**Background**

A rental firm lends FPV racing craft to film crews and race organisers for chase shots. Its customers crash them almost daily, and a craft that waits for repair earns nothing. The firm needs an X8: a 5-inch FPV racing quadcopter with eight rotors in four coaxial pairs, flown through a pilot's camera while an action camera films.

**Goals**

- Carry one 150 g action camera whose foot has two 3 mm fingers and an M5 bolt.
- Fly hard for 3 minutes on a charge.
- Give static thrust of at least five times the flying weight, camera included.
- Let the pilot's camera be set by hand anywhere from level to 45 degrees up.
- Take a blow of 20 g on one corner without a bent arm.
- Let a damaged arm be changed in the field with hand tools and no soldering.
- Help the crew to find a lost craft, by sound and by reported position.

**Constraints**

- About 100 craft a year. This is a premium product: performance and quick repair come before price.
- At most 1.5 kg ready to fly, without the action camera.
- With packs, propellers and aerials fitted, it goes into a case compartment of 400 x 350 x 200 mm.
- It uses the firm's stock of lithium packs: 22.2 V, 1.4 Ah, 74 x 37 x 37 mm, 215 g, 168 A at most, with XT60 plugs rated at 60 A lasting.
- It uses the firm's two-blade propellers: 5-inch diameter, 4.5-inch pitch, 5 mm bore, run at up to 38,000 rpm.
- It works with the firm's goggles and transmitters: 5.8 GHz digital video, 900 MHz and 2.4 GHz control.
- Outdoor use in dry weather, with dust and grass.

The designer's answer:

**What a flight and a crash ask for**

I plan on 1.3 kg plus the 150 g camera, so the flying weight is 1.45 x 9.81 = 14.2 N. Five times that is 71 N of thrust. A 20 g blow on one corner is 1.45 x 20 x 9.81 = 284 N at a motor, ten times what a rotor pair pulls. The crash therefore sizes the arms.

**Design decisions**

1. **Rotor places: a wide X.** The arms leave the corners of a 30.5 mm board pattern at 54 degrees and run 90 mm to the motor axes. Motors stand 136 mm apart fore and aft and 176 mm across. Neighbouring discs clear each other by 9 mm, and their inner edges pass 24.5 mm from the centreline. At 45 degrees the same arms would bring the discs to 15.4 mm, inside the 37 mm wide body. Longer arms would cure that, but add weight and leverage.

2. **Two packs, one above and one below.** One pack gives 168 / 8 = 21 A a motor, little more than half of the 37 A that full speed needs (0.14 N m at 3.8 mN m/A). Over 3 minutes, 80% of its charge allows 22 A in all, only about twice what a hover takes. Both packs on top would put their common centre 77 mm above the arms' seam; split, it lies 11 mm above. Each pack feeds its own four-channel, 65 A speed controller. One drives the upper rotors and one the lower, so each supply serves a complete quadcopter.

3. **Motor against propeller.** The motors are 2408 outrunners of 2,500 KV, driving directly. At 38,000 rpm (633 turns a second) and an assumed thrust coefficient of 0.11, a propeller gives 0.11 x 1.225 x 633² x 0.127⁴ = 14 N. It needs an estimated 0.14 N m. The flight controller allows each pack 165 A for three seconds: 41 A a motor, or 0.157 N m. That could drive a propeller to 38,000 x √(0.157 / 0.14) = 40,200 rpm, where it may burst, so the flight controller also caps each motor at 38,000 rpm. The motor bears 0.19 N m at peak and 0.10 N m lasting, so full speed is for bursts. Over longer times the limit is the plug's 60 A.

4. **Each arm is a pair, back to back.** On a single arm with a motor on each face, each motor covers the way to the other's screws. Two 5 mm arms solve this: motor screws go in from the seam, with their heads in 2 mm counterbores, before the pair is closed. All eight arms are one part. A channel 8 x 3 mm in each seam face saves about 1.7 g an arm. Taken as two loose leaves, the pair has a section modulus of 42 mm³ where the channel reaches its full width, 35 mm from the motor axis: 42 x 460 / 35 = 552 N before 7075-T6 yields. At the arm screw's hole, 76 mm from that axis, it has 72 mm³ and bears 72 x 460 / 76 = 436 N.

5. **Arms that pull out.** A one-piece frame would be lighter at the joints, but one bent arm would scrap it. Here a forked root slides over two 3 mm dowels in the bottom plate. One M3 screw 14 mm out and the stack screw clamp it between the plates. Take out the first, loosen the second by a turn, and the pair slides out lengthwise, given the longer wires asked for below. The motors unscrew at the seam and stay on their wires.

6. **Aluminium instead of carbon laminate.** Laminate would save roughly 110 g on arms and plates. Aluminium bends before it breaks, and it takes pressed dowels and clinch nuts, which a field repair depends on. Arms and camera cage are 7075-T6; plates and standoffs are 6061-T6.

7. **The body.** Arms lie between a 2.5 mm bottom plate and a 2 mm middle plate. Six 28 mm standoffs and the camera cage carry the 2 mm top plate. Between them, two speed controllers and the flight controller stand on rubber grommets. A 2 mm battery deck hangs 5 mm below the bottom plate, which lets a strap pass. Rubber pads 3 mm thick keep the packs clear of the 1.65 mm screw heads.

8. **Pilot's camera.** It sits between two milled cage sides on M2 screws. A second screw on each side runs in a 50 degree arc slot, whose ends stop the tilt. At 20 g the 7.6 g camera pulls 1.5 N. Even at the lens end, 16.5 mm out, that is 25 N mm, or 5 N shared by two clamped screws at 5 mm radius.

9. **Aerials outside the metal.** Nylon holders carry the 900 MHz dipole across the nose, the video aerial at the tail and the satellite module on the right, between the rotor discs. The 2.4 GHz dipole is tied to the rear left arm.

**Wires and protection**

- Three 20 AWG wires a motor lie under tape on the outer face of each arm.
- The 12 AWG battery leads are tied to a shelf on the tail holder, which takes the pull of the plugs. A saddle keeps the lower lead off the plate's edge.
- Four 470 µF capacitors and a suppressor board absorb voltage spikes. A regulator makes 12 V for the video unit.

**Making 100 a year**

- Plates: laser-cut, with press seats reamed, then anodised. No tooling to pay off.
- Arms: laser-cut outline, then milled. Cage sides: milled. Standoffs: turned.
- Holders, skid and action camera mount: printed in PA12 powder. Gripping seats are reamed and slit so that they spring.
- Pads: cut from self-adhesive EPDM sheet.
- Flight controller, regulator and suppressor: our own circuit boards.
- Bought: motors, propellers, speed controllers, video and radio units, packs, straps, plugs and fasteners.

**Assembly**

1. Press nuts and dowels into the bottom plate. Build the middle plate with nuts, standoffs and regulator.
2. Put in the stack screws, a turn loose. Slide in the four finished arm pairs and fit their screws, then tighten the stack screws.
3. Stack the boards, soldering as they go on, and tape the wires.
4. Fit suppressor, buzzer, tail holder, video aerial and satellite holder.
5. Fit video unit, skid, receiver, nose holder, cage and battery deck.
6. Tie the leads, close the top plate, and add camera mount and pads.
7. Fit propellers, then packs.

**Check against the brief**

- Action camera, 150 g: its foot fits, with three fingers, 3.2 mm gaps and an M5 bolt; the printed mount's hold in a crash is to be tested.
- Flight of 3 minutes: to be tested. Using 80% of the charge allows 22 A a pack on average; a hover needs an estimated 6 A.
- Thrust: to be tested. 8 x 14 N less 15% coaxial loss is 95 N, or 6.7 times the weight.
- Pilot's camera: met, 0 to 50 degrees where 0 to 45 are asked for.
- Corner blow of 284 N: to be tested. At the motor axis the arms bear 436 N. At their tips, 25 mm further out, two loose leaves bear 42 x 460 / 60 = 322 N. Channels that start 15 mm nearer the root would save 1 g more an arm, but leave only 42 x 460 / 75 = 258 N there. At 20 g, 322 N is enough for 1.64 kg in flight, so the craft must be weighed again with the tray and fuses asked for below. The plates' lobes and the motor shafts need a drop test too.
- Arm change: missed as drawn, because the wires lack slack. A pair must slide 16.5 + 1.5 = 18 mm to clear its outer dowel. An upper motor's middle wire has 51 + 27 + 11 = 89 mm from the tape's outer end to its pad, but would then have to span 95 mm. The motor wires need a loop beside the stack; its length has to be worked out and the change tried. The lower pack, its strap and the tray asked for below come off first, and the pad's edge must be pressed aside about 1 mm for the key to the stack screw. A new motor does need soldering.
- Finding: a buzzer fed by the packs alone would fall silent when a crash pulls their plugs, so this one has its own 40 mAh cell, whose 0.15 W h at 3.7 V last 45 minutes at 0.2 W; position is to be tested, because the upper pack hides much of the sky on the module's left.
- Mass: met by estimate as drawn, about 1.3 kg of the 1.5 kg allowed; the tray, fuses and longer motor wires come on top and must stay within the rest. The budget was 1,170 g; the aluminium frame takes most of the excess.
- Case: met as drawn, 335 x 303 x 174 mm in 400 x 350 x 200 mm, with the propellers at any angle but still without the tray.
- Packs and propellers: they fit; the 165 A bursts through plugs rated at 60 A lasting are to be tested.
- Radio: the bands match; range is to be tested, because the 2.4 GHz dipole lies against an aluminium arm and the 900 MHz one about 3 mm from the bottom plate.
- Dry outdoor use: to be tested with dust and grass, because the motors' windings lie open; they also rule out rain.
- Cost: not costed.

Trade-offs that I accept, except where I name a change:

- The craft lands on its lower pack and may lean by some 5 degrees. A hard landing could crush the cells and start a fire, so a safe landing is missed: a stiff tray hung from the frame must take the blow in their place; the case leaves 26 mm for that. Its walls, its fixing and the way in for pack and strap have to be worked out.
- The action camera tilts only 14 degrees before it meets the upper pack, or 40 with that pack strapped 20 mm further back.
- The capacitor holder leaves only about 5 mm to the propeller tips.
- There is no main fuse, so protection against a short is missed. A crash can short a lead and start a fire, so each plus lead needs a fuse at its craft plug, rated by test to pass the 165 A bursts. The model below has neither the tray nor the fuses nor the longer motor wires yet; all three hold up its release.

design.py (build123d, millimetres) builds the pieces and their assembly, and ends with product, the parts list, where each made piece names the folder of its shop programs. Its other words: bodies: what moves as one, the first standing still; joins: how the copies of a body hold; joints: a tree, each at 0 in the pose drawn; holds_by: the pair that keeps a setting, or hand, or load; stops: copies that meet at the end of a range; cables: drawn only; order: each copy with the way it comes from, and how far; show: about six seconds of the product at work; in_place: wound, tied or threaded where it sits; yearly: how many are made in a year; spec: the ratings, loads, sizes and flows of such a product; drives: what moves each axis; tools: tool points with their payload; balances: it walks, flies, swims or balances. Part 1 of 2:

FILE: design.py
"""Five-inch X8 coaxial FPV multirotor. The nose points to +x; heights count from the seam between upper and lower arms."""

from math import atan, cos, pi, radians, sin, tan

from build123d import *


# Holes and threads
M2, M25, M3, M5 = 2, 2.5, 3, 5
PITCH = {M2: 0.4, M25: 0.45, M3: 0.5, M5: 0.8}
CLEAR = {M2: 2.4, M25: 2.7, M3: 3.3, M5: 5.3}
PRESS_NUT_HOLE, PRINTED_M3, LEAD_IN = 4.2, 3.6, 0.5

# Arms: s runs along an arm from its stack screw, t across it
STACK, STACK_SCREW_L = 30.5, 40  # the 30.5 x 30.5 M3 board pattern
ARM_ANGLE, ARM_LENGTH, ARM_T, ARM_W = 54, 90, 5, 12
ARM_ROOT, ARM_SCREW, FORK_W, FORK_RELIEF = 10, 14, 3.05, 3.6  # forked root and through screw
DOWEL_D, DOWEL_L, DOWEL_S, DOWEL_HOLE = 3, 12, 6.5, 2.98  # ISO 2338 m6, one on each side of a stack screw
ARM_PAD_W, ARM_TIP, TIP_SCREW, ARM_EDGE = 26, 25, 19.5, 0.3
ARM_EYE, ARM_POCKET_D, ARM_POCKET = 6.5, 6.2, 2  # room for the shaft's end and for the motor screws' heads
CHANNEL_FROM, CHANNEL_TO, CHANNEL_W, CHANNEL_H = 51, 78, 8, 3  # two arms close it to a box
TAPE_FROM, TAPE_TO, TAPE_W, TAPE_H, TAPE_T = 32, 74, 9.6, 2.8, 0.3

# Plates and standoffs
BOTTOM_T, PLATE_T, BODY_W = 2.5, 2, 37
NOSE, TAIL, WAIST, CENTRE_END = 77, -79, 22, 32
LOBE_S, LOBE_T = 20, 7
STANDOFF_D, STANDOFF_L, STANDOFF_THREAD, STANDOFF_DRILL, STANDOFF_EDGE = 5, 28, 7, 9.5, 0.2
KNURL_D, KNURL_L = 4.8, 18  # the waist before knurling: its crests stay within the plain ends
POST_X, POST_Y, RAIL_Y, TAIL_POST_X = 26.5, 14, 13, -74
NOTCH_X, NOTCH_W = 64, 17
DECK_END, DECK_SCREW_X, DECK_SCREW_Y, DECK_GAP, SPACER_L = 37, 32, 10, 5, 3
PAD_REAR, PAD_W, PAD_T, PAD_HOLE = -60, 30, 3, 6.6  # the upper pad runs on under the pack's rear place
SLOT_X, SLOT_L, SLOT_W = -56, 22, 5  # way for the aerial's and the regulator's leads

# Packs and straps
PACK_L, PACK_H, PACK_R, PACK_X, HUMP_L, HUMP_H = 74, 37, 3, -6.5, 20, 3
STRAP_W, STRAP_T, STRAP_LAP, UPPER_STRAP_X, LOWER_STRAP_X = 22, 1.2, 3.3, -2, -10
BUCKLE_WIRE, BUCKLE_H, BUCKLE_DROP = 1.6, 9, 6

# Levels
BOTTOM_Z = -ARM_T - BOTTOM_T
FLOOR_Z = ARM_T + PLATE_T
ROOF_Z = FLOOR_Z + STANDOFF_L
TOP_Z = ROOF_Z + PLATE_T
DECK_Z = BOTTOM_Z - DECK_GAP - PLATE_T
UPPER_PACK_Z = TOP_Z + PAD_T + PACK_H / 2
LOWER_PACK_Z = DECK_Z - PAD_T - PACK_H / 2
SEAM = PACK_H / 2 + HUMP_H - LOWER_PACK_Z  # the craft stands on its lower pack

# Motor 2408, bought wound and balanced: heights from its mounting face
BELL_D, BELL_Z, RING_BORE, RING_TOP = 29, 5, 27.4, 14.6
BASE_D, BASE_T, BASE_HOLES, SCALLOP_D, SCALLOP_AT = 22, 3.5, 16, 9, 11.5  # 16 x 16 M3 motor pattern
COLUMN_D, COLUMN_H, JOURNAL_D, RECESS_D, RECESS_H = 11, 14, 4, 9, 2
STATOR_D, STATOR_H, STATOR_Z, YOKE_D, TEETH, TOOTH_W, SHOE_T, SLOT_GAP = 24, 8, 5.6, 13.6, 12, 1.6, 0.7, 1.4
COIL_FROM, COIL_TO, COIL_RISE = 7.1, 10.8, 1.5
POLES, MAGNET_GAP, AIR_GAP = 14, 1.1, 0.2
COVER_Z, RIM_Z, RIM_W, RIM_EDGE, SPOKE_Z, HUB_Z, SEAT_Z, SEAT_D = 15.6, 16.6, 1, 0.3, 16, 18, 18.5, 10
SPOKES, SPOKE_W, WINDOW_FROM, WINDOW_TO, WINDOW_R = 6, 2, 5.8, 13, 1.4
SHAFT_END, THREAD_FROM, SHAFT_BORE = 32.5, 24, 2

# Propeller 5 x 4.5, bought moulded and balanced
PROP_D, PROP_PITCH, ROOT_ANGLE, HUB_D, HUB_H, HUB_BORE = 127, 114, 40, 13, 7, 5.1
CAMBER, TRAILING_EDGE = 0.045, 0.2
BLADE = [  # radius, chord, thickness, sweep back, droop
    (4, 8.8, 4.6, 0, 0.5), (6.5, 8.6, 3.8, 0, 0.55), (9.5, 9.4, 2.7, 0, 0.7), (15, 12.6, 1.9, 0, 0.6), (22, 15.4, 1.5, 0, 0.5), (29, 14.8, 1.25, 0, 0.6),
    (36, 13.2, 1.05, 0, 0.8), (43, 11.4, 0.9, 0.2, 1), (50, 9.5, 0.75, 0.5, 1.4), (56, 7.6, 0.6, 0.9, 1.7), (60.5, 5.2, 0.45, 1.5, 2), (PROP_D / 2 - 0.1, 1.8, 0.3, 2.6, 2.2)]
AEROFOIL = [(0.025, 0.44), (0.1, 0.78), (0.3, 1), (0.55, 0.82), (0.8, 0.43), (1, 0)]  # NACA four-digit: place from the nose, share of the thickness

# Rotors: corner, above (1) or below (-1) the arms, spin seen from above (1 anticlockwise), blade angle at rest
CORNERS = {"front right": (1, -1), "front left": (1, 1), "rear left": (-1, 1), "rear right": (-1, -1)}
ROTORS = [("front right", 1, -1, 0), ("front left", 1, 1, 2), ("rear left", 1, -1, 140), ("rear right", 1, 1, 104),
          ("front right", -1, 1, 95), ("front left", -1, -1, 96), ("rear left", -1, 1, 130), ("rear right", -1, -1, 15)]

# Camera cage and nose camera: the cage's outlines are x and z about the camera's pivot
PIVOT_X, PIVOT_Z, TILT = 64, 22, 35
TILT_MOST, TILT_SCREW = 50, 5  # the tilt's arc slot
CAMERA_W, CAMERA_H, CAMERA_BACK, CAMERA_FRONT, LENS_D, LENS_END = 20, 19, 4, 6, 15, 16.5
CAGE_T, CAGE_WEB, CAGE_FRONT_SCREW, CAGE_REAR_SCREW, CAGE_BOSS, CAGE_FOOT, PIVOT_HOLE = 6, 2, 72, 47, 4.5, 6, 2.1
SPARE_HOLE_AT, SPARE_HOLE = (-3.8, 0.4), 1.5
CAGE_TOP, CAGE_SOLE = ROOF_Z - PIVOT_Z, ARM_T - PIVOT_Z
CAGE_BOW = [(12, CAGE_SOLE), (15.2, -1), (12.5, CAGE_TOP)]
CAGE_BACK = [(-20, CAGE_TOP, 0.5), (-20, CAGE_TOP - CAGE_BOSS, 1), (-10, CAGE_TOP - CAGE_BOSS, 6), (-5.5, 1.5, 8), (-5.5, -5, 5), (0, -9, 3), (4.5, -9.5, 1.4), (4.5, CAGE_SOLE, 0.5)]
CAGE_POCKET = [(-13.5, 2, 1.4), (-13.5, 10.6, 1.4), (4.5, 10.6, 1.4), (5.3, CAGE_TOP - CAGE_BOSS, 1), (11.6, CAGE_TOP - CAGE_BOSS, 1.4), (13, -1, 30), (11.4, CAGE_SOLE + CAGE_FOOT, 1.4), (-9, CAGE_SOLE + CAGE_FOOT, 1.4)]
CAGE_WINDOWS = [[(-8.5, 10.6, 1.4), (-1.2, 10.6, 1.4), (-1.6, 0.5, 1.4)],
                [(0.8, CAGE_TOP - CAGE_BOSS, 1.4), (11.6, CAGE_TOP - CAGE_BOSS, 1.4), (12.6, 1.5, 1.4), (1.2, 3, 1.4)],
                [(5.6, -0.6, 1.4), (12.7, -1, 1.4), (11.4, CAGE_SOLE + CAGE_FOOT, 1.4), (5.2, CAGE_SOLE + CAGE_FOOT, 1.4), (7, -5, 6)]]

# Action camera mount: three-finger action camera joint, M5 bolt
HINGE_X, HINGE_Z, FINGER_R, FINGER_T, FINGER_GAP, NUT_FINGER_T, NUT_POCKET, NUT_AF = 54, 50, 7.5, 3, 3.2, 4.8, 2.8, 8.3
FLANGE_T, FLANGE_W, FLANGE_REAR, FLANGE_NOTCH = 2.5, 34, 42, 66.5
SWEEP_X, SWEEP_ANGLE, GUSSET_X, GUSSET_Z, MOUNT_EDGE = 34, 150, 69, 45.5, 0.9

# Printed holders: their reamed seats are slit, so that they spring and slide on by hand
SLEEVE_D, EYE_D = 9, 8.2
SLEEVE_BORE, SLEEVE_LAND, EYE_BORE, EYE_LAND = 6.6, 3.5, 5.9, 6.5
GRIP, SLIT, PRINT_PLAY = 0.1, 1.3, 0.4
SKID_T, SKID_REAR, SKID_SEAT, SKID_NOTCH, FOOT_D, FOOT_H, FOOT_R = 5, 38, 3, 70, 10, 7.5, 3.5
DIPOLE_X, DIPOLE_Z, DIPOLE_SPAN, DIPOLE_BARREL, DIPOLE_ROD, DIPOLE_CAP, DIPOLE_TUBE_D, DIPOLE_TUBE_L = 81.5, -1, 146, 6, 2.4, 4, 8.5, 24
HORN = [(79, -1, 11, 18), (78.4, 3, 9, 10), (77.2, 6, 6, 6), (76.6, 8, 4.6, 4.6)]  # x, z, length and width of its sections
LEAD_WAY, LEAD_RISE = 3.6, 35  # for the dipole's coaxial lead and its U.FL plug
SHORT_DIPOLE_SPAN, SHORT_DIPOLE_S, TIE_S = 56, 42, (35, 51)
CAPACITOR_D, CAPACITOR_L, CAPACITOR_X, CAPACITOR_Z, CRADLE_WALL, CRADLE_END = 10, 20, -65, (13.7, 26.3), 1.1, -46
CAPACITOR_SEAT = 10.7  # takes a can at its largest, 10.5 over the sleeve, in a bed of silicone
AERIAL_X, AERIAL_Z, AERIAL_RISE, AERIAL_STRAIGHT, AERIAL_R, AERIAL_SWEEP, AERIAL_D = -71, 15.6, 17, 28, 155, 46, 4.4
AERIAL_CAP_D, AERIAL_CAP_L, AERIAL_TUBE_D, AERIAL_TUBE_L, BRIDGE_Z, BRIDGE_H = 15, 12, 7, 27, 17.5, 9
SATELLITE_X, SATELLITE_Y, SATELLITE_Z, SATELLITE_W, PATCH_W, PATCH_T = -2.5, -32, 33, 18, 15.5, 4
RELIEF_X, RELIEF_L, RELIEF_T, TIE_W, TIE_T = -49.5, 6, 2.4, 2.5, 1  # the shelf that the battery leads are tied to
SADDLE_T, SADDLE_R, SADDLE_W = 1, 3.5, 19  # keeps the lower battery lead off the middle plate's edge
TRAY_W, TRAY_Z, TRAY_H, BAND_Z, BAND_T = 21, 26.5, 7.5, 25, 2

# Boards and radio units
BOARD_T, BOARD_HOLE, GROMMET_D, GROMMET_H, PRESS_NUT_H, FOAM_T = 1.6, 4, 6.5, 6.5, 1.5, 1.5
BOARD_Z = [FLOOR_Z + PRESS_NUT_H + (k + 0.5) * GROMMET_H for k in range(3)]  # lower and upper speed controller, flight controller
ESC_W, ESC_TAB, PHASE_PADS, POWER_PAD_Y = 44, 5, (2, 6, 10), 3.6
CONTROLLER_W, BOARD_R, ESC_SOCKET_Y, SERIAL_SOCKET_Y = 37, 3, 4.5, -6.5
REGULATOR_L, REGULATOR_W, REGULATOR_X, REGULATOR_Y = 36, 16, -52, -10.5
REGULATOR_SOCKETS = (-4, 3.2)  # JST-SH along its rear edge, poles counted toward +y: input (ground, plus) and output (12 V, 12 V, ground, ground)
SUPPRESSOR_L, SUPPRESSOR_W, SUPPRESSOR_X = 13, 30, -37.5
SUPPRESSOR_PADS, SUPPRESSOR_PAD_Y = (4.2, -4.2, 0), 12.6  # pairs of solder pads: lower and upper speed controller, video regulator
VIDEO_W, VIDEO_H, VIDEO_X, VIDEO_HOLES = 29, 13, 52.5, 20  # 20 x 20 M2 video unit pattern
VIDEO_Z = -ARM_T + SPACER_L
RECEIVER_L, RECEIVER_W, RECEIVER_H, RECEIVER_X = 15, 19, 4.5, 46.5
BUZZER_L, BUZZER_W, BUZZER_H, BUZZER_X, BUZZER_Y = 24, 11, 9, -58, 10

# Wires, XT60 and JST-XH plugs
PHASE_D, POWER_D = 1.8, 4  # 20 AWG and 12 AWG silicone wire
XT_W, XT_T, XT_L, XT_PINS, XT_SHEATH, XT_GRIP = 16, 8.2, 16, 7.2, 10, 8
XT_RIB, XT_TONGUE_R, XT_TONGUE_H, SHRINK_D, SHRINK_L = 1.2, 3, 1.4, 5, 5
XH_PITCH, XH_POLES, XH_L, XH_T = 2.5, 7, 7.5, 4.2

POWER_Z = [z + BOARD_T / 2 + 0.3 + POWER_D / 2 for z in BOARD_Z[:2]]  # the lower and the upper battery lead
RELIEF_Z, RELIEF_W = sum(POWER_Z) / 2, 2 * POWER_PAD_Y + POWER_D

ON_BASE = (Align.CENTER, Align.CENTER, Align.MIN)


def arm_point(s, t=0, corner=(1, 1)):
    a = radians(ARM_ANGLE)
    return corner[0] * (STACK / 2 + s * cos(a) - t * sin(a)), corner[1] * (STACK / 2 + s * sin(a) + t * cos(a))


def both_sides(*points):
    return [(x, side * y) for x, y in points for side in (-1, 1)]


def symmetric(half):
    """The corners of one side, followed by their mirror images."""
    return half + [(x, -y, r) for x, y, r in reversed(half)]


def rounded(corners):
    """A polygon of (x, y, corner radius)."""
    with BuildSketch() as outline:
        Polygon(*[c[:2] for c in corners], align=None)
        for x, y, r in corners:
            if r:
                fillet(outline.vertices().sort_by_distance((x, y, 0))[0], r)
    return outline.sketch


def turned(*profile):
    """The half section (radius, z) of a round piece."""
    with BuildSketch(Plane.XZ) as half:
        Polygon(*profile, align=None)
    return half.sketch


STACK_HOLES = [arm_point(0, 0, c) for c in CORNERS.values()]
ARM_HOLES = [arm_point(ARM_SCREW, 0, c) for c in CORNERS.values()]
POSTS = both_sides((POST_X, POST_Y), (TAIL_POST_X, RAIL_Y), (-POST_X, POST_Y))
DOWELS = [arm_point(s, 0, c) for c in CORNERS.values() for s in (-DOWEL_S, DOWEL_S)]
DECK_HOLES = both_sides((DECK_SCREW_X, DECK_SCREW_Y), (-DECK_SCREW_X, DECK_SCREW_Y))
VIDEO_SCREWS = both_sides((VIDEO_X - VIDEO_HOLES / 2, VIDEO_HOLES / 2), (VIDEO_X + VIDEO_HOLES / 2, VIDEO_HOLES / 2))
CAGE_FEET = both_sides((CAGE_FRONT_SCREW, RAIL_Y))
CAGE_TOPS = both_sides((CAGE_FRONT_SCREW, RAIL_Y), (CAGE_REAR_SCREW, RAIL_Y))
MOTOR_HOLES = [(BASE_HOLES / 2 * cos(radians(a)), BASE_HOLES / 2 * sin(radians(a))) for a in (45, 135, 225, 315)]
TAIL_TUBE = Location((AERIAL_X - TAIL_POST_X, 0, AERIAL_Z - FLOOR_Z), (0, AERIAL_RISE - 90, 0))
XT_TONGUE = Location((0, 0, XT_TONGUE_H - XT_TONGUE_R), (90, 0, 0))
FRONT_LOBE = [(*arm_point(LOBE_S, -LOBE_T), 4), (*arm_point(LOBE_S, LOBE_T), 5), (arm_point(3, LOBE_T)[0], WAIST, 6)]
LOBES = FRONT_LOBE + [(-x, y, r) for x, y, r in reversed(FRONT_LOBE)]


# ---- Frame

def arm_outline():
    tip = ARM_LENGTH + ARM_TIP
    return rounded(symmetric([(tip, ARM_W / 2, 2.5), (tip - 9, ARM_W / 2 + 0.5, 8), (ARM_LENGTH + 4, ARM_PAD_W / 2, 6), (ARM_LENGTH - 6, ARM_PAD_W / 2, 6),
                              (ARM_LENGTH - 16, ARM_W / 2, 10), (-ARM_ROOT, ARM_W / 2, 2)]))


def arm_fork():
    """It slides over two dowels and ends at the outer one; the stack screw stands free between them."""
    with BuildSketch() as fork:
        SlotCenterPoint((-ARM_ROOT, 0), (DOWEL_S, 0), FORK_W)
        Circle(FORK_RELIEF / 2)
        with Locations((-ARM_ROOT, 0)):
            RegularPolygon(FORK_W / 2 + LEAD_IN, 4)
    return fork.sketch


def arm_channel():
    with BuildSketch() as channel:
        with Locations(((CHANNEL_FROM + CHANNEL_TO) / 2, 0)):
            SlotOverall(CHANNEL_TO - CHANNEL_FROM, CHANNEL_W)
    return channel.sketch


def make_arm():
    """Lies on its seam face, with the stack screw at the origin."""
    with BuildPart() as arm:
        extrude(arm_outline(), ARM_T)
        chamfer(arm.edges().group_by(Axis.Z)[0], ARM_EDGE)
        extrude(arm_fork(), ARM_T, mode=Mode.SUBTRACT)
        extrude(arm_channel(), CHANNEL_H, mode=Mode.SUBTRACT)
        for s, d in ((ARM_SCREW, CLEAR[M3]), (ARM_LENGTH, ARM_EYE), (ARM_LENGTH + TIP_SCREW, CLEAR[M25])):
            with Locations((s, 0)):
                Hole(d / 2)
        with Locations(*[Location((ARM_LENGTH + x, y, 0), (180, 0, 0)) for x, y in MOTOR_HOLES]):
            CounterBoreHole(CLEAR[M3] / 2, ARM_POCKET_D / 2, ARM_POCKET)
    return arm.part


def make_bottom_plate():
    half = [(NOSE, BODY_W / 2 - 1, 4.5), (CENTRE_END - 1, BODY_W / 2 - 1, 5), *LOBES, (-DECK_END - 1, DECK_SCREW_Y + 4, 5)]
    with BuildPart() as plate:
        with BuildSketch():
            add(rounded(symmetric(half)))
            with Locations((0, 0), (VIDEO_X, 0)):
                RectangleRounded(14, 12, 4, mode=Mode.SUBTRACT)  # air windows
        extrude(amount=BOTTOM_T)
        for places, d in ((STACK_HOLES + ARM_HOLES + CAGE_FEET, CLEAR[M3]), (DECK_HOLES, PRESS_NUT_HOLE), (VIDEO_SCREWS, CLEAR[M2]), (DOWELS, DOWEL_HOLE)):
            with Locations(*places):
                Hole(d / 2)
    return plate.part


def make_middle_plate():
    half = [(CENTRE_END, POST_Y - 5, 3), *LOBES, (1 - CENTRE_END, BODY_W / 2, 5), (TAIL, BODY_W / 2, 5)]
    with BuildPart() as plate:
        with BuildSketch():
            add(rounded(symmetric(half)))
            RectangleRounded(16, 16, 4, mode=Mode.SUBTRACT)  # air window
            with Locations((SLOT_X, 0)):
                SlotOverall(SLOT_L, SLOT_W, mode=Mode.SUBTRACT)
        extrude(amount=PLATE_T)
        for places, d in ((POSTS, CLEAR[M3]), (STACK_HOLES + ARM_HOLES, PRESS_NUT_HOLE)):
            with Locations(*places):
                Hole(d / 2)
    return plate.part


def make_top_plate():
    half = [(NOTCH_X, NOTCH_W / 2, 3), (NOSE, NOTCH_W / 2, 3), (NOSE, FLANGE_W / 2, 4), (FLANGE_REAR, FLANGE_W / 2, 20), (CENTRE_END, BODY_W / 2, 20),
            (-CENTRE_END - 2, BODY_W / 2, 15), (-48, BODY_W / 2 - 3, 25), (-NOTCH_X - 2, BODY_W / 2 - 1, 20), (TAIL, BODY_W / 2 - 1, 4), (TAIL, NOTCH_W / 2, 3), (-NOTCH_X, NOTCH_W / 2, 4)]
    with BuildPart() as plate:
        with BuildSketch():
            add(rounded(symmetric(half)))
            with GridLocations(18, 0, 3, 1):
                RectangleRounded(13, 12, 3, mode=Mode.SUBTRACT)  # lightening windows
        extrude(amount=PLATE_T)
        with Locations(*POSTS, *CAGE_TOPS):
            Hole(CLEAR[M3] / 2)
    return plate.part


def make_battery_deck():
    with BuildPart() as deck:
        with BuildSketch():
            RectangleRounded(2 * DECK_END, BODY_W, 5)
            with GridLocations(18, 0, 3, 1):
                RectangleRounded(13, 12, 3, mode=Mode.SUBTRACT)
        extrude(amount=PLATE_T)
        with Locations(*DECK_HOLES, *STACK_HOLES):
            Hole(CLEAR[M3] / 2)  # a key reaches the stack screws through the inner four when an arm is changed
    return deck.part


def make_pad(rear, front, screws):
    """It stands higher than the screws' heads that it surrounds, so that a pack never meets them."""
    with BuildPart() as pad:
        with BuildSketch():
            with Locations(((rear + front) / 2, 0)):
                RectangleRounded(front - rear, PAD_W, 2)
            with Locations(*screws):
                Circle(PAD_HOLE / 2, mode=Mode.SUBTRACT)
        extrude(amount=PAD_T)
    return pad.part


def make_grip_pad():
    return make_pad(-DECK_END, DECK_END, DECK_HOLES)


def make_long_grip_pad():
    return make_pad(PAD_REAR, CENTRE_END, POSTS)


def make_standoff():
    """Knurled on its waist and tapped at both ends."""
    r, waist, plain = STANDOFF_D / 2, KNURL_D / 2, (STANDOFF_L - KNURL_L) / 2
    half = [(0, 0), (r - STANDOFF_EDGE, 0), (r, STANDOFF_EDGE), (r, plain - LEAD_IN), (waist, plain)]
    with BuildPart() as standoff:
        revolve(turned(*half, *[(x, STANDOFF_L - z) for x, z in reversed(half)]))
        with Locations(Location((0, 0, STANDOFF_L)), Location((0, 0, 0), (180, 0, 0))):
            CounterBoreHole((M3 - PITCH[M3]) / 2, M3 / 2, STANDOFF_THREAD, STANDOFF_DRILL)
    return standoff.part


def cage_outline():
    with BuildSketch() as outline:
        with BuildLine():
            ThreePointArc(*CAGE_BOW)
            Polyline(CAGE_BOW[-1], *[c[:2] for c in CAGE_BACK], CAGE_BOW[0])
        make_face()
        for x, y, r in CAGE_BACK:
            fillet(outline.vertices().sort_by_distance((x, y, 0))[0], r)
    return outline.sketch


def tilt_slot():
    """Its ends stop the camera's tilt."""
    with BuildSketch() as slot:
        SlotArc(Edge.make_circle(TILT_SCREW, start_angle=-90, end_angle=TILT_MOST - 90), PIVOT_HOLE)
    return slot.sketch


def make_cage_side(hand=1):
    """Lies on its inner face, with the camera's pivot at the origin; hand 1 is the right one."""
    screw_z = RAIL_Y - CAMERA_W / 2
    with BuildPart() as side:
        extrude(cage_outline(), CAGE_T)
        with BuildSketch(Plane.XY.offset(CAGE_WEB)):
            add(rounded(CAGE_POCKET))
        extrude(amount=CAGE_T, mode=Mode.SUBTRACT)
        with BuildSketch():
            for window in CAGE_WINDOWS:
                add(rounded(window))
            Circle(PIVOT_HOLE / 2)
            add(tilt_slot())
            with Locations(SPARE_HOLE_AT):
                Circle(SPARE_HOLE / 2)
        extrude(amount=CAGE_T, mode=Mode.SUBTRACT)
        with Locations(*[Location((x - PIVOT_X, CAGE_TOP, screw_z), (-90, 0, 0)) for x in (CAGE_FRONT_SCREW, CAGE_REAR_SCREW)]):
            Hole(M3 / 2, CAGE_BOSS + 0.5)
        with Locations(Location((CAGE_FRONT_SCREW - PIVOT_X, CAGE_SOLE, screw_z), (90, 0, 0))):
            Hole(M3 / 2, CAGE_FOOT + 0.5)
        if hand < 0:
            mirror(about=Plane.XZ, mode=Mode.REPLACE)
    return side.part


def make_right_cage_side():
    return make_cage_side(1)


def make_left_cage_side():
    return make_cage_side(-1)


# ---- Printed holders

def make_finger(thickness):
    """One finger of the action camera mount, from y = 0 toward +y; its back sweeps down to the flange."""
    hinge, rear = HINGE_Z - TOP_Z, SWEEP_X - HINGE_X
    shoulder = (FINGER_R * cos(radians(SWEEP_ANGLE)), hinge + FINGER_R * sin(radians(SWEEP_ANGLE)))
    with BuildPart() as finger:
        with BuildSketch(Plane.XZ):
            with BuildLine():
                Polyline((rear, FLANGE_T), (rear, 0), (FINGER_R, 0), (FINGER_R, hinge))
                top = TangentArc((FINGER_R, hinge), shoulder, tangent=(0, 1))
                TangentArc(shoulder, (rear, FLANGE_T), tangent=top % 1)
            make_face()
        extrude(amount=-thickness)
        fillet(finger.edges().filter_by(Plane.XZ).filter_by(lambda edge: edge.center().Z > FLANGE_T), MOUNT_EDGE)
    return finger.part


def make_action_camera_mount():
    """Stands on the top plate, with the origin under the hinge."""
    rear, notch, nose, toe = (x - HINGE_X for x in (FLANGE_REAR, FLANGE_NOTCH, NOSE, GUSSET_X))
    inner, lobe = FINGER_T / 2 + FINGER_GAP, (FLANGE_W - NOTCH_W) / 4 - 0.1
    right = inner + NUT_FINGER_T
    fingers = [(y, make_finger(t)) for y, t in ((-right, NUT_FINGER_T), (-FINGER_T / 2, FINGER_T), (inner, FINGER_T))]
    with BuildPart() as mount:
        extrude(rounded(symmetric([(notch, NOTCH_W / 2, 2), (nose, NOTCH_W / 2, lobe), (nose, FLANGE_W / 2, lobe), (rear, FLANGE_W / 2, 4), (rear, right + 1.5, 1.5),
                                   (SWEEP_X - HINGE_X - 1.5, right + 1.5, 3)])), FLANGE_T)
        fillet(mount.edges().group_by(Axis.Z)[-1], MOUNT_EDGE)
        for y, finger in fingers:
            with Locations((0, y)):
                add(finger)
        for side in (-1, 1):  # gussets that splay toward the front screws
            near, far = side * (inner + MOUNT_EDGE), side * (inner + FINGER_T - MOUNT_EDGE / 2)
            for z, x, splay in ((FLANGE_T / 2, toe, side * 3.6), (GUSSET_Z - TOP_Z, FINGER_R - 0.3, 0)):
                with BuildSketch(Plane.XY.offset(z)):
                    Polygon(*[(FINGER_R - 2, near), (x, near + splay), (x, far + splay), (FINGER_R - 2, far)][::side], align=None)
            loft()
        with Locations(Location((0, -right, HINGE_Z - TOP_Z), (90, 0, 0))):
            Hole(CLEAR[M5] / 2)
        with BuildSketch(Plane.XZ.offset(right)):
            with Locations((0, HINGE_Z - TOP_Z)):
                RegularPolygon(NUT_AF / 2, 6, major_radius=False)
        extrude(amount=-NUT_POCKET, mode=Mode.SUBTRACT)
        with Locations(*[(x - HINGE_X, y) for x, y in CAGE_TOPS]):
            Hole(PRINTED_M3 / 2)
    return mount.part


def make_seat(d, length):
    """The room of a seat that grips a diameter d, led in at both ends."""
    r = (d - GRIP) / 2
    with BuildPart() as room:
        revolve(turned((0, 0), (r + LEAD_IN, 0), (r, LEAD_IN), (r, length - LEAD_IN), (r + LEAD_IN, length), (0, length)))
    return room.part


def make_nose_holder():
    """Carries the cage's feet over the bottom plate and the receiver's dipole ahead of them; the origin lies between its screws."""
    x, z, behind = DIPOLE_X - CAGE_FRONT_SCREW, DIPOLE_Z, DIPOLE_BARREL / 2 + LEAD_WAY
    seat = make_seat(DIPOLE_BARREL, DIPOLE_TUBE_L)
    with BuildPart() as holder:
        with BuildSketch():
            SlotCenterToCenter(2 * RAIL_Y, SLEEVE_D, rotation=90)
        extrude(amount=ARM_T, both=True)
        with Locations((x / 2, 0, -ARM_T)):
            Box(x, CAMERA_W - 6, ARM_T + z, align=ON_BASE)
        for centre, level, length, width in HORN:
            with BuildSketch(Plane.XY.offset(level)):
                with Locations((centre - CAGE_FRONT_SCREW, 0)):
                    RectangleRounded(length, width, 0.45 * length)
        loft()
        with Locations(Location((x, DIPOLE_TUBE_L / 2, z), (90, 0, 0))):
            Cylinder(DIPOLE_TUBE_D / 2, DIPOLE_TUBE_L, align=ON_BASE)
            with Locations((0, 0, 1), (0, 0, DIPOLE_TUBE_L - 1)):
                Cylinder(DIPOLE_TUBE_D / 2 + 0.6, 2)
            add(seat, mode=Mode.SUBTRACT)
        with BuildSketch(Plane.XZ):  # the dipole's lead is fed up behind the barrel, leaves it straight toward the horn's back and keeps it in the middle
            Polygon((x, z), (x - behind, z + behind * tan(radians(LEAD_RISE))), (x - behind, z - DIPOLE_TUBE_D), (x, z - DIPOLE_TUBE_D), align=None)
            with Locations((x, z)):
                Rectangle(2 * x, LEAD_WAY, -LEAD_RISE, align=(Align.MAX, Align.CENTER))
        extrude(amount=LEAD_WAY / 2, both=True, mode=Mode.SUBTRACT)
        with Locations((x, 0, z)):
            Box(SLIT, DIPOLE_TUBE_L, DIPOLE_TUBE_D, align=(Align.CENTER, Align.CENTER, Align.MAX), mode=Mode.SUBTRACT)
        with Locations((0, RAIL_Y), (0, -RAIL_Y)):
            Hole(PRINTED_M3 / 2)
        with Locations((0, 0, -ARM_T)):
            Box(2 * (NOSE - CAGE_FRONT_SCREW) + 0.4, BODY_W, BOTTOM_T, align=(Align.CENTER, Align.CENTER, Align.MAX), mode=Mode.SUBTRACT)
    return holder.part


def make_nose_skid():
    """Hangs under the bottom plate, with the origin between its feet."""
    rear, notch = SKID_REAR - CAGE_FRONT_SCREW, SKID_NOTCH - CAGE_FRONT_SCREW
    with BuildPart() as foot:
        Cylinder(FOOT_D / 2, FOOT_H, align=(Align.CENTER, Align.CENTER, Align.MAX))
        fillet(foot.edges().group_by(Axis.Z)[0], FOOT_R)
    with BuildPart() as skid:
        extrude(rounded(symmetric([(notch, RAIL_Y - 7, 3), (2, RAIL_Y - 3, 1.5), (2, FLANGE_W / 2, 1.5), (rear, FLANGE_W / 2, 3)])), -SKID_T)
        fillet(skid.edges().group_by(Axis.Z)[0], 1)
        with Locations((0, RAIL_Y), (0, -RAIL_Y)):
            add(foot.part)
        with BuildSketch():
            with Locations((VIDEO_X - CAGE_FRONT_SCREW, 0)):
                RectangleRounded(14, 12, 4)  # air window
        extrude(amount=-SKID_T, mode=Mode.SUBTRACT)
        with Locations(*[Location((0, y, -SKID_SEAT), (180, 0, 0)) for _, y in CAGE_FEET]):
            Hole(PRINTED_M3 / 2)
            Cylinder(ARM_POCKET_D / 2, FOOT_H, align=ON_BASE, mode=Mode.SUBTRACT)
        with Locations(*[Location((x - CAGE_FRONT_SCREW, y, -SKID_T), (180, 0, 0)) for x, y in VIDEO_SCREWS]):
            CounterBoreHole(CLEAR[M2] / 2, 2.2, SKID_T - 2)
    return skid.part


def make_tail_holder():
    """Slides onto the rear standoffs and carries four capacitors and the video aerial; the origin lies on the middle plate between them."""
    low, high = (z - FLOOR_Z for z in CAPACITOR_Z)
    start, end, edge = CAPACITOR_X - TAIL_POST_X, CRADLE_END - TAIL_POST_X, TAIL - TAIL_POST_X - PRINT_PLAY
    bore, cup, height = CAPACITOR_SEAT / 2, CAPACITOR_SEAT / 2 + CRADLE_WALL, STANDOFF_L - PRINT_PLAY
    cans = [Location((0, y, z), (0, 90, 0)) for y in (-RAIL_Y, RAIL_Y) for z in (low, high)]
    land, aerial = make_seat(STANDOFF_D, SLEEVE_LAND), (AERIAL_D - GRIP) / 2
    with BuildPart() as shell:
        revolve(turned((0, 1), (SLEEVE_D / 2 - 1.3, 1), (cup, start - 2), (cup, end - LEAD_IN), (cup - LEAD_IN / 2, end), (0, end)))
    with BuildPart() as room:  # its cone leaves a can's vent free
        revolve(turned((0, start - 3), (CAPACITOR_D / 2 - 1, start), (bore, start), (bore, end - LEAD_IN), (bore + LEAD_IN / 2, end), (0, end)))
    with BuildPart() as holder:
        with Locations(*cans):
            add(shell.part)
        with BuildSketch(Plane.XY.offset(low)):
            with Locations((0, RAIL_Y), (0, -RAIL_Y)):
                add(rounded(symmetric([(1, SLEEVE_D / 2 - 1.8, 0), (start - 2, cup - 1.3, 0), (end, cup - 1.3, 0)])))
        extrude(amount=high - low)
        with BuildSketch(Plane.XZ):
            with Locations(*[((start + end) / 2 - 2, z) for z in (low, high)]):
                RectangleRounded(end - start - 4, CAPACITOR_D - 1.4, 3)
        extrude(amount=BODY_W, both=True, mode=Mode.SUBTRACT)
        with Locations((0, RAIL_Y), (0, -RAIL_Y)):
            Cylinder(SLEEVE_D / 2, height, align=ON_BASE)
        with Locations((0, 0, BRIDGE_Z - FLOOR_Z)):
            Box(SLEEVE_D - 3, 2 * RAIL_Y, BRIDGE_H)
        with BuildSketch(Plane.XZ):
            add(rounded([(2, 0, 0), (2, SADDLE_T, 0.5), (edge - SADDLE_R, SADDLE_T, SADDLE_R), (edge - SADDLE_R, -PLATE_T - 2, 1), (edge, -PLATE_T - 2, 0), (edge, 0, 0)]))
        extrude(amount=SADDLE_W / 2, both=True)
        with BuildSketch(Plane.XY.offset(RELIEF_Z - FLOOR_Z)):
            with Locations((RELIEF_X - TAIL_POST_X, 0)):
                Rectangle(RELIEF_L, 2 * (RAIL_Y - bore) + 2)
                with GridLocations(0, RELIEF_W + TIE_T, 1, 2):
                    Rectangle(TIE_W + 2 * PRINT_PLAY, TIE_T + 2 * PRINT_PLAY, mode=Mode.SUBTRACT)
        extrude(amount=RELIEF_T / 2, both=True)
        with Locations(*cans):
            add(room.part, mode=Mode.SUBTRACT)
        with Locations(TAIL_TUBE):
            Cylinder(AERIAL_TUBE_D / 2, AERIAL_TUBE_L, align=ON_BASE)
            Cylinder(aerial, 3 * AERIAL_TUBE_L, mode=Mode.SUBTRACT)
            with Locations((0, 0, AERIAL_TUBE_L - LEAD_IN)):
                Cone(aerial, aerial + LEAD_IN, LEAD_IN, align=ON_BASE, mode=Mode.SUBTRACT)
            Box(AERIAL_TUBE_D, SLIT, 3 * AERIAL_TUBE_L, align=(Align.MAX, Align.CENTER, Align.CENTER), mode=Mode.SUBTRACT)
        with Locations((0, RAIL_Y), (0, -RAIL_Y)):  # a short land at each end grips the standoff beyond its knurl
            with Locations((0, 0, 0), (0, 0, height - SLEEVE_LAND)):
                add(land, mode=Mode.SUBTRACT)
            with Locations((0, 0, height / 2)):
                Cylinder(SLEEVE_BORE / 2, height - 2 * SLEEVE_LAND, mode=Mode.SUBTRACT)
                Box(SLEEVE_D, SLIT, height, align=(Align.MAX, Align.CENTER, Align.CENTER), mode=Mode.SUBTRACT)
    return holder.part


def make_satellite_holder():
    """Slides onto the right standoffs until its leg stands on the middle plate; the origin lies between them, at its band's lower edge."""
    x, y = SATELLITE_X, SATELLITE_Y + POST_Y
    wall, height, foot, top = y + TRAY_W / 2, SATELLITE_Z - BAND_Z, FLOOR_Z - BAND_Z, ROOF_Z - PRINT_PLAY - BAND_Z
    land = make_seat(STANDOFF_D, EYE_LAND)
    with BuildPart() as holder:
        extrude(rounded([(POST_X + 2, 0, 0), (POST_X + 2, wall, 4), (-POST_X - 2, wall, 4), (-POST_X - 2, 0, 0),
                         (2 - POST_X, 0, 0), (2 - POST_X, wall + BAND_T, 1), (POST_X - 2, wall + BAND_T, 1), (POST_X - 2, 0, 0)]), height, dir=(0, 0, 1))
        for post, bottom in ((POST_X, 0), (-POST_X, foot)):  # the rear eye runs down as the leg
            with Locations((post, 0, bottom)):
                Cylinder(EYE_D / 2, top - bottom, align=ON_BASE)
                Cylinder(EYE_BORE / 2, top - bottom - EYE_LAND, align=ON_BASE, mode=Mode.SUBTRACT)
                Box(SLIT, EYE_D, top - bottom, align=(Align.CENTER, Align.MIN, Align.MIN), mode=Mode.SUBTRACT)
            with Locations((post, 0, top - EYE_LAND)):
                add(land, mode=Mode.SUBTRACT)
        with BuildSketch(Plane.XY.offset(TRAY_Z - BAND_Z)):
            with Locations((x, y)):
                RectangleRounded(TRAY_W, TRAY_W, 1.5)
                RectangleRounded(PATCH_W, PATCH_W, 1, mode=Mode.SUBTRACT)
        extrude(amount=TRAY_H)
        with Locations((x, y, height)):
            Box(SATELLITE_W + PRINT_PLAY, SATELLITE_W + PRINT_PLAY, TRAY_H, align=ON_BASE, mode=Mode.SUBTRACT)
        with Locations((0, wall, 0)):
            Box(10, 8, 4.8, align=ON_BASE, mode=Mode.SUBTRACT)  # way for the module's lead
    return holder.part


# ---- Motor

def make_motor_base():
    """With the column that holds its two bearings."""
    with BuildPart() as base:
        with BuildSketch() as outline:
            Circle(BASE_D / 2)
            with PolarLocations(SCALLOP_AT, 4):
                Circle(SCALLOP_D / 2, mode=Mode.SUBTRACT)
            fillet(outline.vertices().filter_by(lambda v: abs(v.X * v.Y) > 1), 0.6)
        extrude(amount=BASE_T)
        Cylinder(COLUMN_D / 2, COLUMN_H, align=ON_BASE)
        with Locations(Location((0, 0, 0), (180, 0, 0))):
            CounterBoreHole(JOURNAL_D / 2 + 0.03, RECESS_D / 2, RECESS_H)
        with Locations(*MOTOR_HOLES):
            Hole(M3 / 2)
    return base.part


def make_motor_bell():
    """Spoked cover, flux ring and magnets."""
    rim, bore = BELL_D / 2, RING_BORE / 2
    with BuildPart() as bell:
        revolve(turned((M5 / 2, COVER_Z), (COIL_TO + 0.5, COVER_Z), (bore, RING_TOP), (bore, BELL_Z), (rim, BELL_Z), (rim, RIM_Z - RIM_EDGE), (rim - RIM_EDGE, RIM_Z),
                       (rim - RIM_W, RIM_Z), (rim - RIM_W - RIM_EDGE, SPOKE_Z), (SEAT_D / 2 + 0.5, HUB_Z), (SEAT_D / 2, SEAT_Z), (M5 / 2, SEAT_Z)))
        with BuildSketch() as windows:
            Circle(WINDOW_TO)
            Circle(WINDOW_FROM, mode=Mode.SUBTRACT)
            with PolarLocations(WINDOW_TO / 2 + 1, SPOKES):
                Rectangle(WINDOW_TO, SPOKE_W, mode=Mode.SUBTRACT)
            fillet(windows.vertices(), WINDOW_R)
        extrude(amount=SEAT_Z, mode=Mode.SUBTRACT)
        with BuildSketch(Plane.XY.offset(STATOR_Z)):
            Circle(bore)
            Circle(STATOR_D / 2 + AIR_GAP, mode=Mode.SUBTRACT)
            with PolarLocations(bore, POLES):
                Rectangle(bore / 2, MAGNET_GAP, mode=Mode.SUBTRACT)
        extrude(amount=STATOR_H)
    return bell.part


def make_motor_shaft():
    """Hollow, with its end screw under the bearings; M5 for the propeller nut."""
    journal, stud, head, under = JOURNAL_D / 2, M5 / 2, ARM_EYE / 2 - 0.4, RECESS_H - 0.05
    with BuildPart() as shaft:
        revolve(turned((SHAFT_BORE / 2, 0.2), (journal, 0.2), (head, under - 0.6), (head, under), (journal, under), (journal, COLUMN_H), (stud + 0.5, COLUMN_H),
                       (stud + 0.5, COVER_Z), (stud, COVER_Z), (stud, SHAFT_END - LEAD_IN), (stud - LEAD_IN, SHAFT_END), (SHAFT_BORE / 2, SHAFT_END)))
    return shaft.part


def make_stator_core():
    with BuildPart() as core:
        with BuildSketch(Plane.XY.offset(STATOR_Z)):
            Circle(STATOR_D / 2)
            Circle(STATOR_D / 2 - SHOE_T, mode=Mode.SUBTRACT)
            with PolarLocations(STATOR_D / 2, TEETH, 180 / TEETH):
                Rectangle(3, SLOT_GAP, mode=Mode.SUBTRACT)
            with PolarLocations((YOKE_D + STATOR_D) / 4 - SHOE_T / 2, TEETH):
                Rectangle((STATOR_D - YOKE_D) / 2, TOOTH_W)
            Circle(YOKE_D / 2)
            Circle(COLUMN_D / 2, mode=Mode.SUBTRACT)
        extrude(amount=STATOR_H)
    return core.part


def make_stator_windings():
    """Twelve coils, joined by the wire that runs from tooth to tooth beneath them."""
    with BuildPart() as coil:
        for r in (COIL_FROM, COIL_TO):
            with BuildSketch(Plane.YZ.offset(r)):
                with Locations((0, STATOR_Z + STATOR_H / 2)):
                    RectangleRounded(2 * r * tan(pi / TEETH) - 0.4, STATOR_H + 2 * COIL_RISE, 1.3)
        loft()
        with Locations((COIL_FROM, 0, STATOR_Z)):
            Box(STATOR_D, TOOTH_W, STATOR_H, align=ON_BASE, mode=Mode.SUBTRACT)
    with BuildPart() as windings:
        with PolarLocations(0, TEETH):
            add(coil.part)
        with BuildSketch(Plane.XY.offset(STATOR_Z - COIL_RISE + 0.2)):
            Circle(COIL_FROM + 0.6)
            Circle(COIL_FROM - 0.3, mode=Mode.SUBTRACT)
        extrude(amount=0.8)
    return windings.part


def make_stator_lead_sleeve():
    """Shrink tube round the three leads, where they leave between two legs of the base."""
    inner, outer, top = -COIL_FROM - 1.6, TAPE_TO - ARM_LENGTH, STATOR_Z - COIL_RISE
    with BuildPart() as sleeve:
        with BuildSketch(Plane.XZ):
            add(rounded([(inner, top, 0), (-COIL_TO, top, 0), (outer, TAPE_H - 0.4, 0), (outer, 0.1, 0), (inner, 0.1, 1.5)]))
        extrude(amount=3, both=True)
    return sleeve.part


# ---- Propellers

def blade_section(row, hand):
    """The points (y, z) of a cambered aerofoil, from the trailing edge over its back and round its nose."""
    r, chord, thickness, sweep, droop = row
    angle = min(atan(PROP_PITCH / (2 * pi * r)), radians(ROOT_ANGLE))
    points = []
    for side, stations in ((1, reversed(AEROFOIL)), (0, [(0, 0)]), (-1, AEROFOIL)):
        for u, share in stations:
            along = (0.5 - u) * chord
            across = 4 * CAMBER * chord * u * (1 - u) + side * (share * (thickness - 0.3 * TRAILING_EDGE) + u * TRAILING_EDGE) / 2
            points.append((hand * (along * cos(angle) - across * sin(angle) - sweep), along * sin(angle) + across * cos(angle) - droop))
    return points


def make_propeller(hand):
    """Blows toward -z; hand 1 turns anticlockwise seen from above. The blades flare into the hub, which has the 5 mm bore for an M5 shaft."""
    with BuildPart() as blade:
        for row in BLADE:
            points = blade_section(row, hand)
            with BuildSketch(Plane.YZ.offset(row[0])):
                with BuildLine():
                    Spline(*points)
                    Line(points[-1], points[0])
                make_face()
        loft()
    with BuildPart() as propeller:
        Cylinder(HUB_D / 2, HUB_H)
        fillet(propeller.edges().filter_by(GeomType.CIRCLE), 0.3)
        with PolarLocations(0, 2):
            add(blade.part)
        Hole(HUB_BORE / 2)
    return propeller.part


def make_propeller_ccw():
    return make_propeller(1)


def make_propeller_cw():
    return make_propeller(-1)


# ---- Boards

def make_flight_controller():
    with BuildPart() as board:
        with BuildSketch():
            RectangleRounded(CONTROLLER_W, CONTROLLER_W, BOARD_R)
        extrude(amount=BOARD_T)
        with Locations(*STACK_HOLES):
            Hole(BOARD_HOLE / 2)
    return board.part


def make_small_board(length, width):
    with BuildPart() as board:
        with BuildSketch():
            RectangleRounded(length, width, 1)
        extrude(amount=BOARD_T)
    return board.part


def make_video_regulator():
    return make_small_board(REGULATOR_L, REGULATOR_W)


def make_spike_absorber():
    return make_small_board(SUPPRESSOR_L, SUPPRESSOR_W)


def make_speed_controller():
    """Four channels about the origin: 24 transistors and the pads above; drivers, processors and the signal socket below."""
    with BuildPart() as esc:
        with BuildSketch():
            RectangleRounded(ESC_W, ESC_W, BOARD_R)
            with Locations((-ESC_W / 2, 0)):
                RectangleRounded(2 * ESC_TAB, 4 * POWER_PAD_Y, 1)
        extrude(amount=BOARD_T / 2, both=True)
        with Locations((0, 0, BOARD_T / 2)):
            with Locations((0, 6.6), (0, -6.6)), GridLocations(6.2, 5.3, 6, 2):
                Box(5.6, 4.9, 1, align=ON_BASE)
            with GridLocations(3, 0, 11, 1):
                Box(2.4, 2, 1.2, align=ON_BASE)
            with Locations(*both_sides(*[(way * x, ESC_W / 2 - 2) for x in PHASE_PADS for way in (-1, 1)])):
                Box(3, 3.6, 0.3, align=ON_BASE)
            with Locations(*both_sides((-ESC_W / 2 - 1.8, POWER_PAD_Y))):
                Box(6, 6, 0.3, align=ON_BASE)
        with Locations(Location((0, 0, -BOARD_T / 2), (180, 0, 0))):
            with GridLocations(14, 11, 2, 4):
                Box(4.5, 4.5, 0.9, align=ON_BASE)
            with Locations((ESC_W / 2 - 2.2, 0)):
                Box(4.3, 10, 2.9, align=ON_BASE)
            with Locations((4 - ESC_W / 2, 0)):
                Box(3.2, 6.4, 0.8, align=ON_BASE)
        with Locations(*STACK_HOLES):
            Hole(BOARD_HOLE / 2)
    return esc.part


def make_grommet():
    r, h, neck, t = GROMMET_D / 2, GROMMET_H / 2, BOARD_HOLE / 2, BOARD_T / 2
    with BuildPart() as grommet:
        revolve(turned((M3 / 2, -h), (r - 0.6, -h), (r, 0.8 - h), (r, -t), (neck, -t), (neck, t), (r, t), (r, h - 0.8), (r - 0.6, h), (M3 / 2, h)))
    return grommet.part


def make_capacitor():
    with BuildPart() as can:
        Cylinder(CAPACITOR_D / 2, CAPACITOR_L, align=ON_BASE)
        fillet(can.edges().filter_by(GeomType.CIRCLE), 0.7)
        with Locations((0, 0, CAPACITOR_L)):
            Hole(CAPACITOR_D / 2 - 1.5, 0.3)
    return can.part


def make_foam_tape(length, width):
    with BuildPart() as tape:
        Box(length, width, FOAM_T, align=ON_BASE)
    return tape.part


# ---- Video and radio

def make_video_unit():
    """Two boards between three aluminium plates, on four corner posts."""
    with BuildPart() as unit:
        Box(VIDEO_W - 3, VIDEO_W - 3, VIDEO_H, align=ON_BASE)
        with Locations((0, 0, 0), (0, 0, (VIDEO_H - 2.6) / 2), (0, 0, VIDEO_H - 2.6)):
            Box(VIDEO_W, VIDEO_W - 10, 2.6, align=ON_BASE)
            Box(VIDEO_W - 10, VIDEO_W, 2.6, align=ON_BASE)
        with GridLocations(VIDEO_W - 4.5, VIDEO_W - 4.5, 2, 2):
            Cylinder(2.2, VIDEO_H - 1.5, align=ON_BASE)
            Cylinder(1.5, VIDEO_H - 0.3, align=ON_BASE)
        with GridLocations(VIDEO_HOLES, VIDEO_HOLES, 2, 2):
            Hole(M2 / 2, 6)
    return unit.part


def make_nose_camera():
    """Looks along +x, with its pivot at the origin."""
    with BuildPart() as camera:
        with BuildSketch(Plane.YZ.offset(-CAMERA_BACK)):
            RectangleRounded(CAMERA_W, CAMERA_H, 2)
        extrude(amount=CAMERA_BACK + CAMERA_FRONT)
        r = LENS_D / 2
        revolve(rounded([(CAMERA_FRONT, 0, 0), (CAMERA_FRONT, r - 1.5, 0), (LENS_END - 5, r - 1.5, 0), (LENS_END - 4, r, 0), (LENS_END, r, 0.6),
                         (LENS_END, 5, 0), (LENS_END - 0.3, 4.8, 0), (LENS_END - 0.3, 4.3, 0), (LENS_END, 4.1, 0), (LENS_END, 3.8, 0), (LENS_END - 1, 3.5, 0), (LENS_END - 1, 0, 0)]), Axis.X)
        with Locations(*[Location((0, y * CAMERA_W / 2, z), (90, 0, 0)) for y in (-1, 1) for z in (0, -TILT_SCREW)]):
            Cylinder(M2 / 2, 8, mode=Mode.SUBTRACT)
    return camera.part


def make_camera_lens():
    with BuildPart() as lens:
        with BuildSketch():
            with BuildLine():
                Polyline((LENS_END + 0.2, 0), (LENS_END - 1, 0), (LENS_END - 1, 3.4), (LENS_END - 0.7, 3.4))
                TangentArc((LENS_END + 0.2, 0), (LENS_END - 0.7, 3.4), tangent=(0, 1))
            make_face()
        revolve(axis=Axis.X)
    return lens.part

def make_video_aerial():
    """Semi-rigid coaxial stem; it leaves the origin along +z and bends toward +x."""
    with BuildPart() as stem:
        with BuildLine(Plane.XZ):
            Line((0, 0), (0, AERIAL_STRAIGHT))
            JernArc((0, AERIAL_STRAIGHT), (0, 1), AERIAL_R, -AERIAL_SWEEP)
        with BuildSketch():
            Circle(AERIAL_D / 2)
        sweep()
    return stem.part


def make_aerial_element():
    with BuildPart() as element:
        Cone(AERIAL_D / 2, AERIAL_D / 2 + 1.5, 2, align=ON_BASE)
        with Locations((0, 0, 2)):
            Cylinder(AERIAL_CAP_D / 2 - 1, AERIAL_CAP_L - 2.5, align=ON_BASE)
    return element.part


def make_aerial_cap():
    with BuildPart() as cap:
        with Locations((0, 0, 1)):
            Cylinder(AERIAL_CAP_D / 2, AERIAL_CAP_L, align=ON_BASE)
        fillet(cap.edges().filter_by(GeomType.CIRCLE), 1.5)
        add(make_aerial_element(), mode=Mode.SUBTRACT)
    return cap.part


def make_dipole(span, barrel, length):
    """Two sleeved halves along z, either side of a barrel."""
    end, rod, cap = span / 2, DIPOLE_ROD / 2, min(DIPOLE_CAP, barrel) / 2
    half = [(barrel / 2, length / 2), (rod, length / 2 + 5), (rod, end - 11), (cap, end - 10.5), (cap, end - 0.6), (cap - 0.6, end), (0, end)]
    with BuildPart() as dipole:
        revolve(turned(*half, *[(r, -z) for r, z in reversed(half)]))
    return dipole.part


def make_nose_dipole():
    return make_dipole(DIPOLE_SPAN, DIPOLE_BARREL, 38)


def make_arm_dipole():
    return make_dipole(SHORT_DIPOLE_SPAN, DIPOLE_CAP, 23)


def make_receiver():
    with BuildPart() as receiver:
        Box(RECEIVER_L, RECEIVER_W, RECEIVER_H, align=ON_BASE)
        fillet(receiver.edges().filter_by(Axis.X), 1.5)
    return receiver.part


def make_satellite_board():
    with BuildPart() as board:
        Box(SATELLITE_W, SATELLITE_W, 1, align=ON_BASE)
        with Locations((-4, 0, -2.4)):
            Box(6, 14, 2.4, align=ON_BASE)  # screening can
        with Locations((-SATELLITE_X, -5, -2.9)):
            Box(6, 4, 2.9, align=ON_BASE)  # socket
    return board.part


def make_satellite_patch():
    with BuildPart() as patch:
        with BuildSketch(Plane.XY.offset(1)):
            RectangleRounded(PATCH_W, PATCH_W, 1.5)
        extrude(amount=PATCH_T)
        with Locations((1, 0, 1 + PATCH_T)):
            Cylinder(1, 0.3, align=ON_BASE)  # feed pin
    return patch.part


def make_buzzer():
    with BuildPart() as buzzer:
        Box(BUZZER_L, BUZZER_W, 3.5, align=ON_BASE)
        with Locations((-7, 0)):
            Cylinder(4.5, BUZZER_H, align=ON_BASE)
        with Locations((4.7, 0, 3.5)):
            Box(13, 10, 5, align=ON_BASE)  # its own cell
        with Locations((-7, 0, BUZZER_H)):
            Hole(1, 2)
    return buzzer.part


# ---- Packs, straps and plugs

def make_pack():
    """Six pouch cells in shrink wrap, which leaves an oval open at the front and rises over the leads at the rear."""
    with BuildPart() as pack:
        Box(PACK_L, BODY_W, PACK_H)
        fillet(pack.edges(), PACK_R)
        with BuildSketch(Plane.XZ):
            rear, top = -PACK_L / 2, PACK_H / 2
            add(rounded([(rear, top - 2 * PACK_R, 0), (rear + HUMP_L, top - 2 * PACK_R, 0), (rear + HUMP_L, top, 0), (rear + HUMP_L / 3, top + HUMP_H, 15), (rear, top + HUMP_H, 2)]))
        extrude(amount=BODY_W / 2 - PACK_R, both=True)
        with BuildSketch(Plane.YZ.offset(PACK_L / 2)):
            RectangleRounded(BODY_W - 9, PACK_H - 8, 11)
        extrude(amount=-0.4, mode=Mode.SUBTRACT)
    return pack.part


STRAP_H = PLATE_T + PAD_T + PACK_H
BUCKLE_AT = (-BODY_W / 2 - 1.8, STRAP_H - BUCKLE_DROP)


def make_strap(lap):
    """Closed round a plate and a pack, with the origin under the plate; its tail lies back on itself over the pack."""
    y, top = BODY_W / 2, STRAP_H
    bars = [(BUCKLE_AT[0], BUCKLE_AT[1] + way * BUCKLE_H / 2) for way in (-1, 1)]
    with BuildPart() as strap:
        with BuildSketch(Plane.YZ):
            add(rounded([(-y - STRAP_T, -STRAP_T, STRAP_T), (y + STRAP_T, -STRAP_T, STRAP_T), (y + STRAP_T, top, PACK_R), (y - 1, top + STRAP_T + lap, 2),
                         (-y - 3.6, top + STRAP_T + lap, 6), (-y - 3.6, bars[0][1] - 14, 0), (-y - STRAP_T, bars[0][1] - 26, 0)]))
            add(rounded([(-y, 0, 0), (y, 0, 0), (y, top, PACK_R), (-y, top, PACK_R)]), mode=Mode.SUBTRACT)
            with Locations(BUCKLE_AT):
                Rectangle(8, BUCKLE_H - 3.6, mode=Mode.SUBTRACT)
            with Locations(*bars):
                Circle(BUCKLE_WIRE / 2, mode=Mode.SUBTRACT)
        extrude(amount=STRAP_W / 2, both=True)
    return strap.part


def make_buckle():
    with BuildPart() as buckle:
        with BuildSketch(Plane.XZ):
            RectangleRounded(STRAP_W + 4.4 + BUCKLE_WIRE, BUCKLE_H + BUCKLE_WIRE, 3)
            RectangleRounded(STRAP_W + 4.4 - BUCKLE_WIRE, BUCKLE_H - BUCKLE_WIRE, 3 - BUCKLE_WIRE, mode=Mode.SUBTRACT)
        extrude(amount=BUCKLE_WIRE / 2, both=True)
        fillet(buckle.edges().filter_by(Plane.XZ), BUCKLE_WIRE / 2 - 0.02)
    return buckle.part


def xt60_section(inset=0):
    """The keyed XT60 outline; plus lies at its square end, toward -x."""
    w, t = XT_W / 2 - inset, XT_T / 2 - inset
    return rounded(symmetric([(w, t - 2.4, 0.3), (w - 2.6, t, 0.3), (-w, t, 0.6)]))


def make_craft_plug():
    """XT60 with pins; its mouth faces +z."""
    with BuildPart() as plug:
        extrude(xt60_section(), XT_L)
        extrude(xt60_section(-0.3), XT_RIB)
        with BuildSketch(Plane.XY.offset(XT_L)):
            add(xt60_section(0.9))
            with GridLocations(XT_PINS, 0, 2, 1):
                Circle(1.75, mode=Mode.SUBTRACT)
        extrude(amount=-XT_GRIP, mode=Mode.SUBTRACT)
        with Locations(XT_TONGUE):
            Hole(XT_TONGUE_R)
    return plug.part


def make_plug_sheath():
    """Its round tongues snap into the plug."""
    with BuildPart() as sheath:
        extrude(xt60_section(0.2), -XT_SHEATH)
        chamfer(sheath.edges().group_by(Axis.Z)[0], 0.25)
        with Locations(XT_TONGUE):
            Cylinder(XT_TONGUE_R, XT_T - 0.4)
        with GridLocations(XT_PINS, 0, 2, 1):
            Hole(POWER_D / 2 + 0.1)
    return sheath.part


def make_pack_plug():
    """XT60 with sockets; its mouth faces +z."""
    with BuildPart() as plug:
        extrude(xt60_section(), XT_GRIP)
        extrude(xt60_section(1), XT_L - 0.4)
        with Locations((0, XT_T / 2, XT_GRIP / 2), (0, -XT_T / 2, XT_GRIP / 2)):
            Box(XT_W - 6, 1, XT_GRIP - 3, mode=Mode.SUBTRACT)  # finger grips
        with Locations((0, 0, XT_L)), GridLocations(XT_PINS, 0, 2, 1):
            Hole(1.75, XT_GRIP)
    return plug.part


def make_shrink_sleeve():
    """With the solder cup and the lead's end that it covers."""
    with BuildPart() as sleeve:
        Cylinder(SHRINK_D / 2, SHRINK_L, align=ON_BASE)
        fillet(sleeve.edges().group_by(Axis.Z)[0], (SHRINK_D - POWER_D) / 2)
    return sleeve.part


def make_balance_plug():
    """JST-XH; its mouth faces +z."""
    wide = XH_PITCH * XH_POLES
    with BuildPart() as plug:
        Box(wide, XH_T, XH_L, align=ON_BASE)
        Box(wide + 0.8, XH_T + 1, 1, align=ON_BASE)
        with GridLocations(XH_PITCH, 0, XH_POLES, 1):
            with Locations((0, 0, XH_L)):
                Box(1, 1, 6, mode=Mode.SUBTRACT)
            with Locations((0, XH_T / 2, XH_L - 2.5), (0, -XH_T / 2, XH_L - 2.5)):
                Box(1.2, 1.2, 3, mode=Mode.SUBTRACT)
    return plug.part


def make_wire_tape():
    """Glossy tape over three phase wires; it lies in an arm's coordinates."""
    with BuildPart() as tape:
        with BuildSketch(Plane.YZ.offset(TAPE_FROM)):
            with Locations((0, ARM_T)):
                add(rounded([(-TAPE_W / 2, 0, 0), (TAPE_W / 2, 0, 0), (TAPE_W / 2 - 0.8, TAPE_H, 2), (0.8 - TAPE_W / 2, TAPE_H, 2)]))
                add(rounded([(1 - TAPE_W / 2, 0, 0), (TAPE_W / 2 - 1, 0, 0), (TAPE_W / 2 - 1.3, TAPE_H - TAPE_T, 1.5), (1.3 - TAPE_W / 2, TAPE_H - TAPE_T, 1.5)]), mode=Mode.SUBTRACT)
        extrude(amount=TAPE_TO - TAPE_FROM)
    return tape.part


def make_cable_tie():
    """Closed round an arm pair, its taped wires and a dipole."""
    y, z, t = ARM_W / 2, ARM_T + TAPE_H, TIE_T
    with BuildPart() as tie:
        with BuildSketch(Plane.YZ):
            add(rounded([(-y - t, -z - t, 3), (y + DIPOLE_CAP + t, -z - t, 6), (y + DIPOLE_CAP + t, z + t, 6), (-y - t, z + t, 3)]))
            add(rounded([(-y, -z, 2), (y + DIPOLE_CAP, -z, 5), (y + DIPOLE_CAP, z, 5), (-y, z, 2)]), mode=Mode.SUBTRACT)
        extrude(amount=TIE_W / 2, both=True)
        with Locations((0, -y - 1.8, 0)):
            Box(4.7, 3.6, 5)
    return tie.part
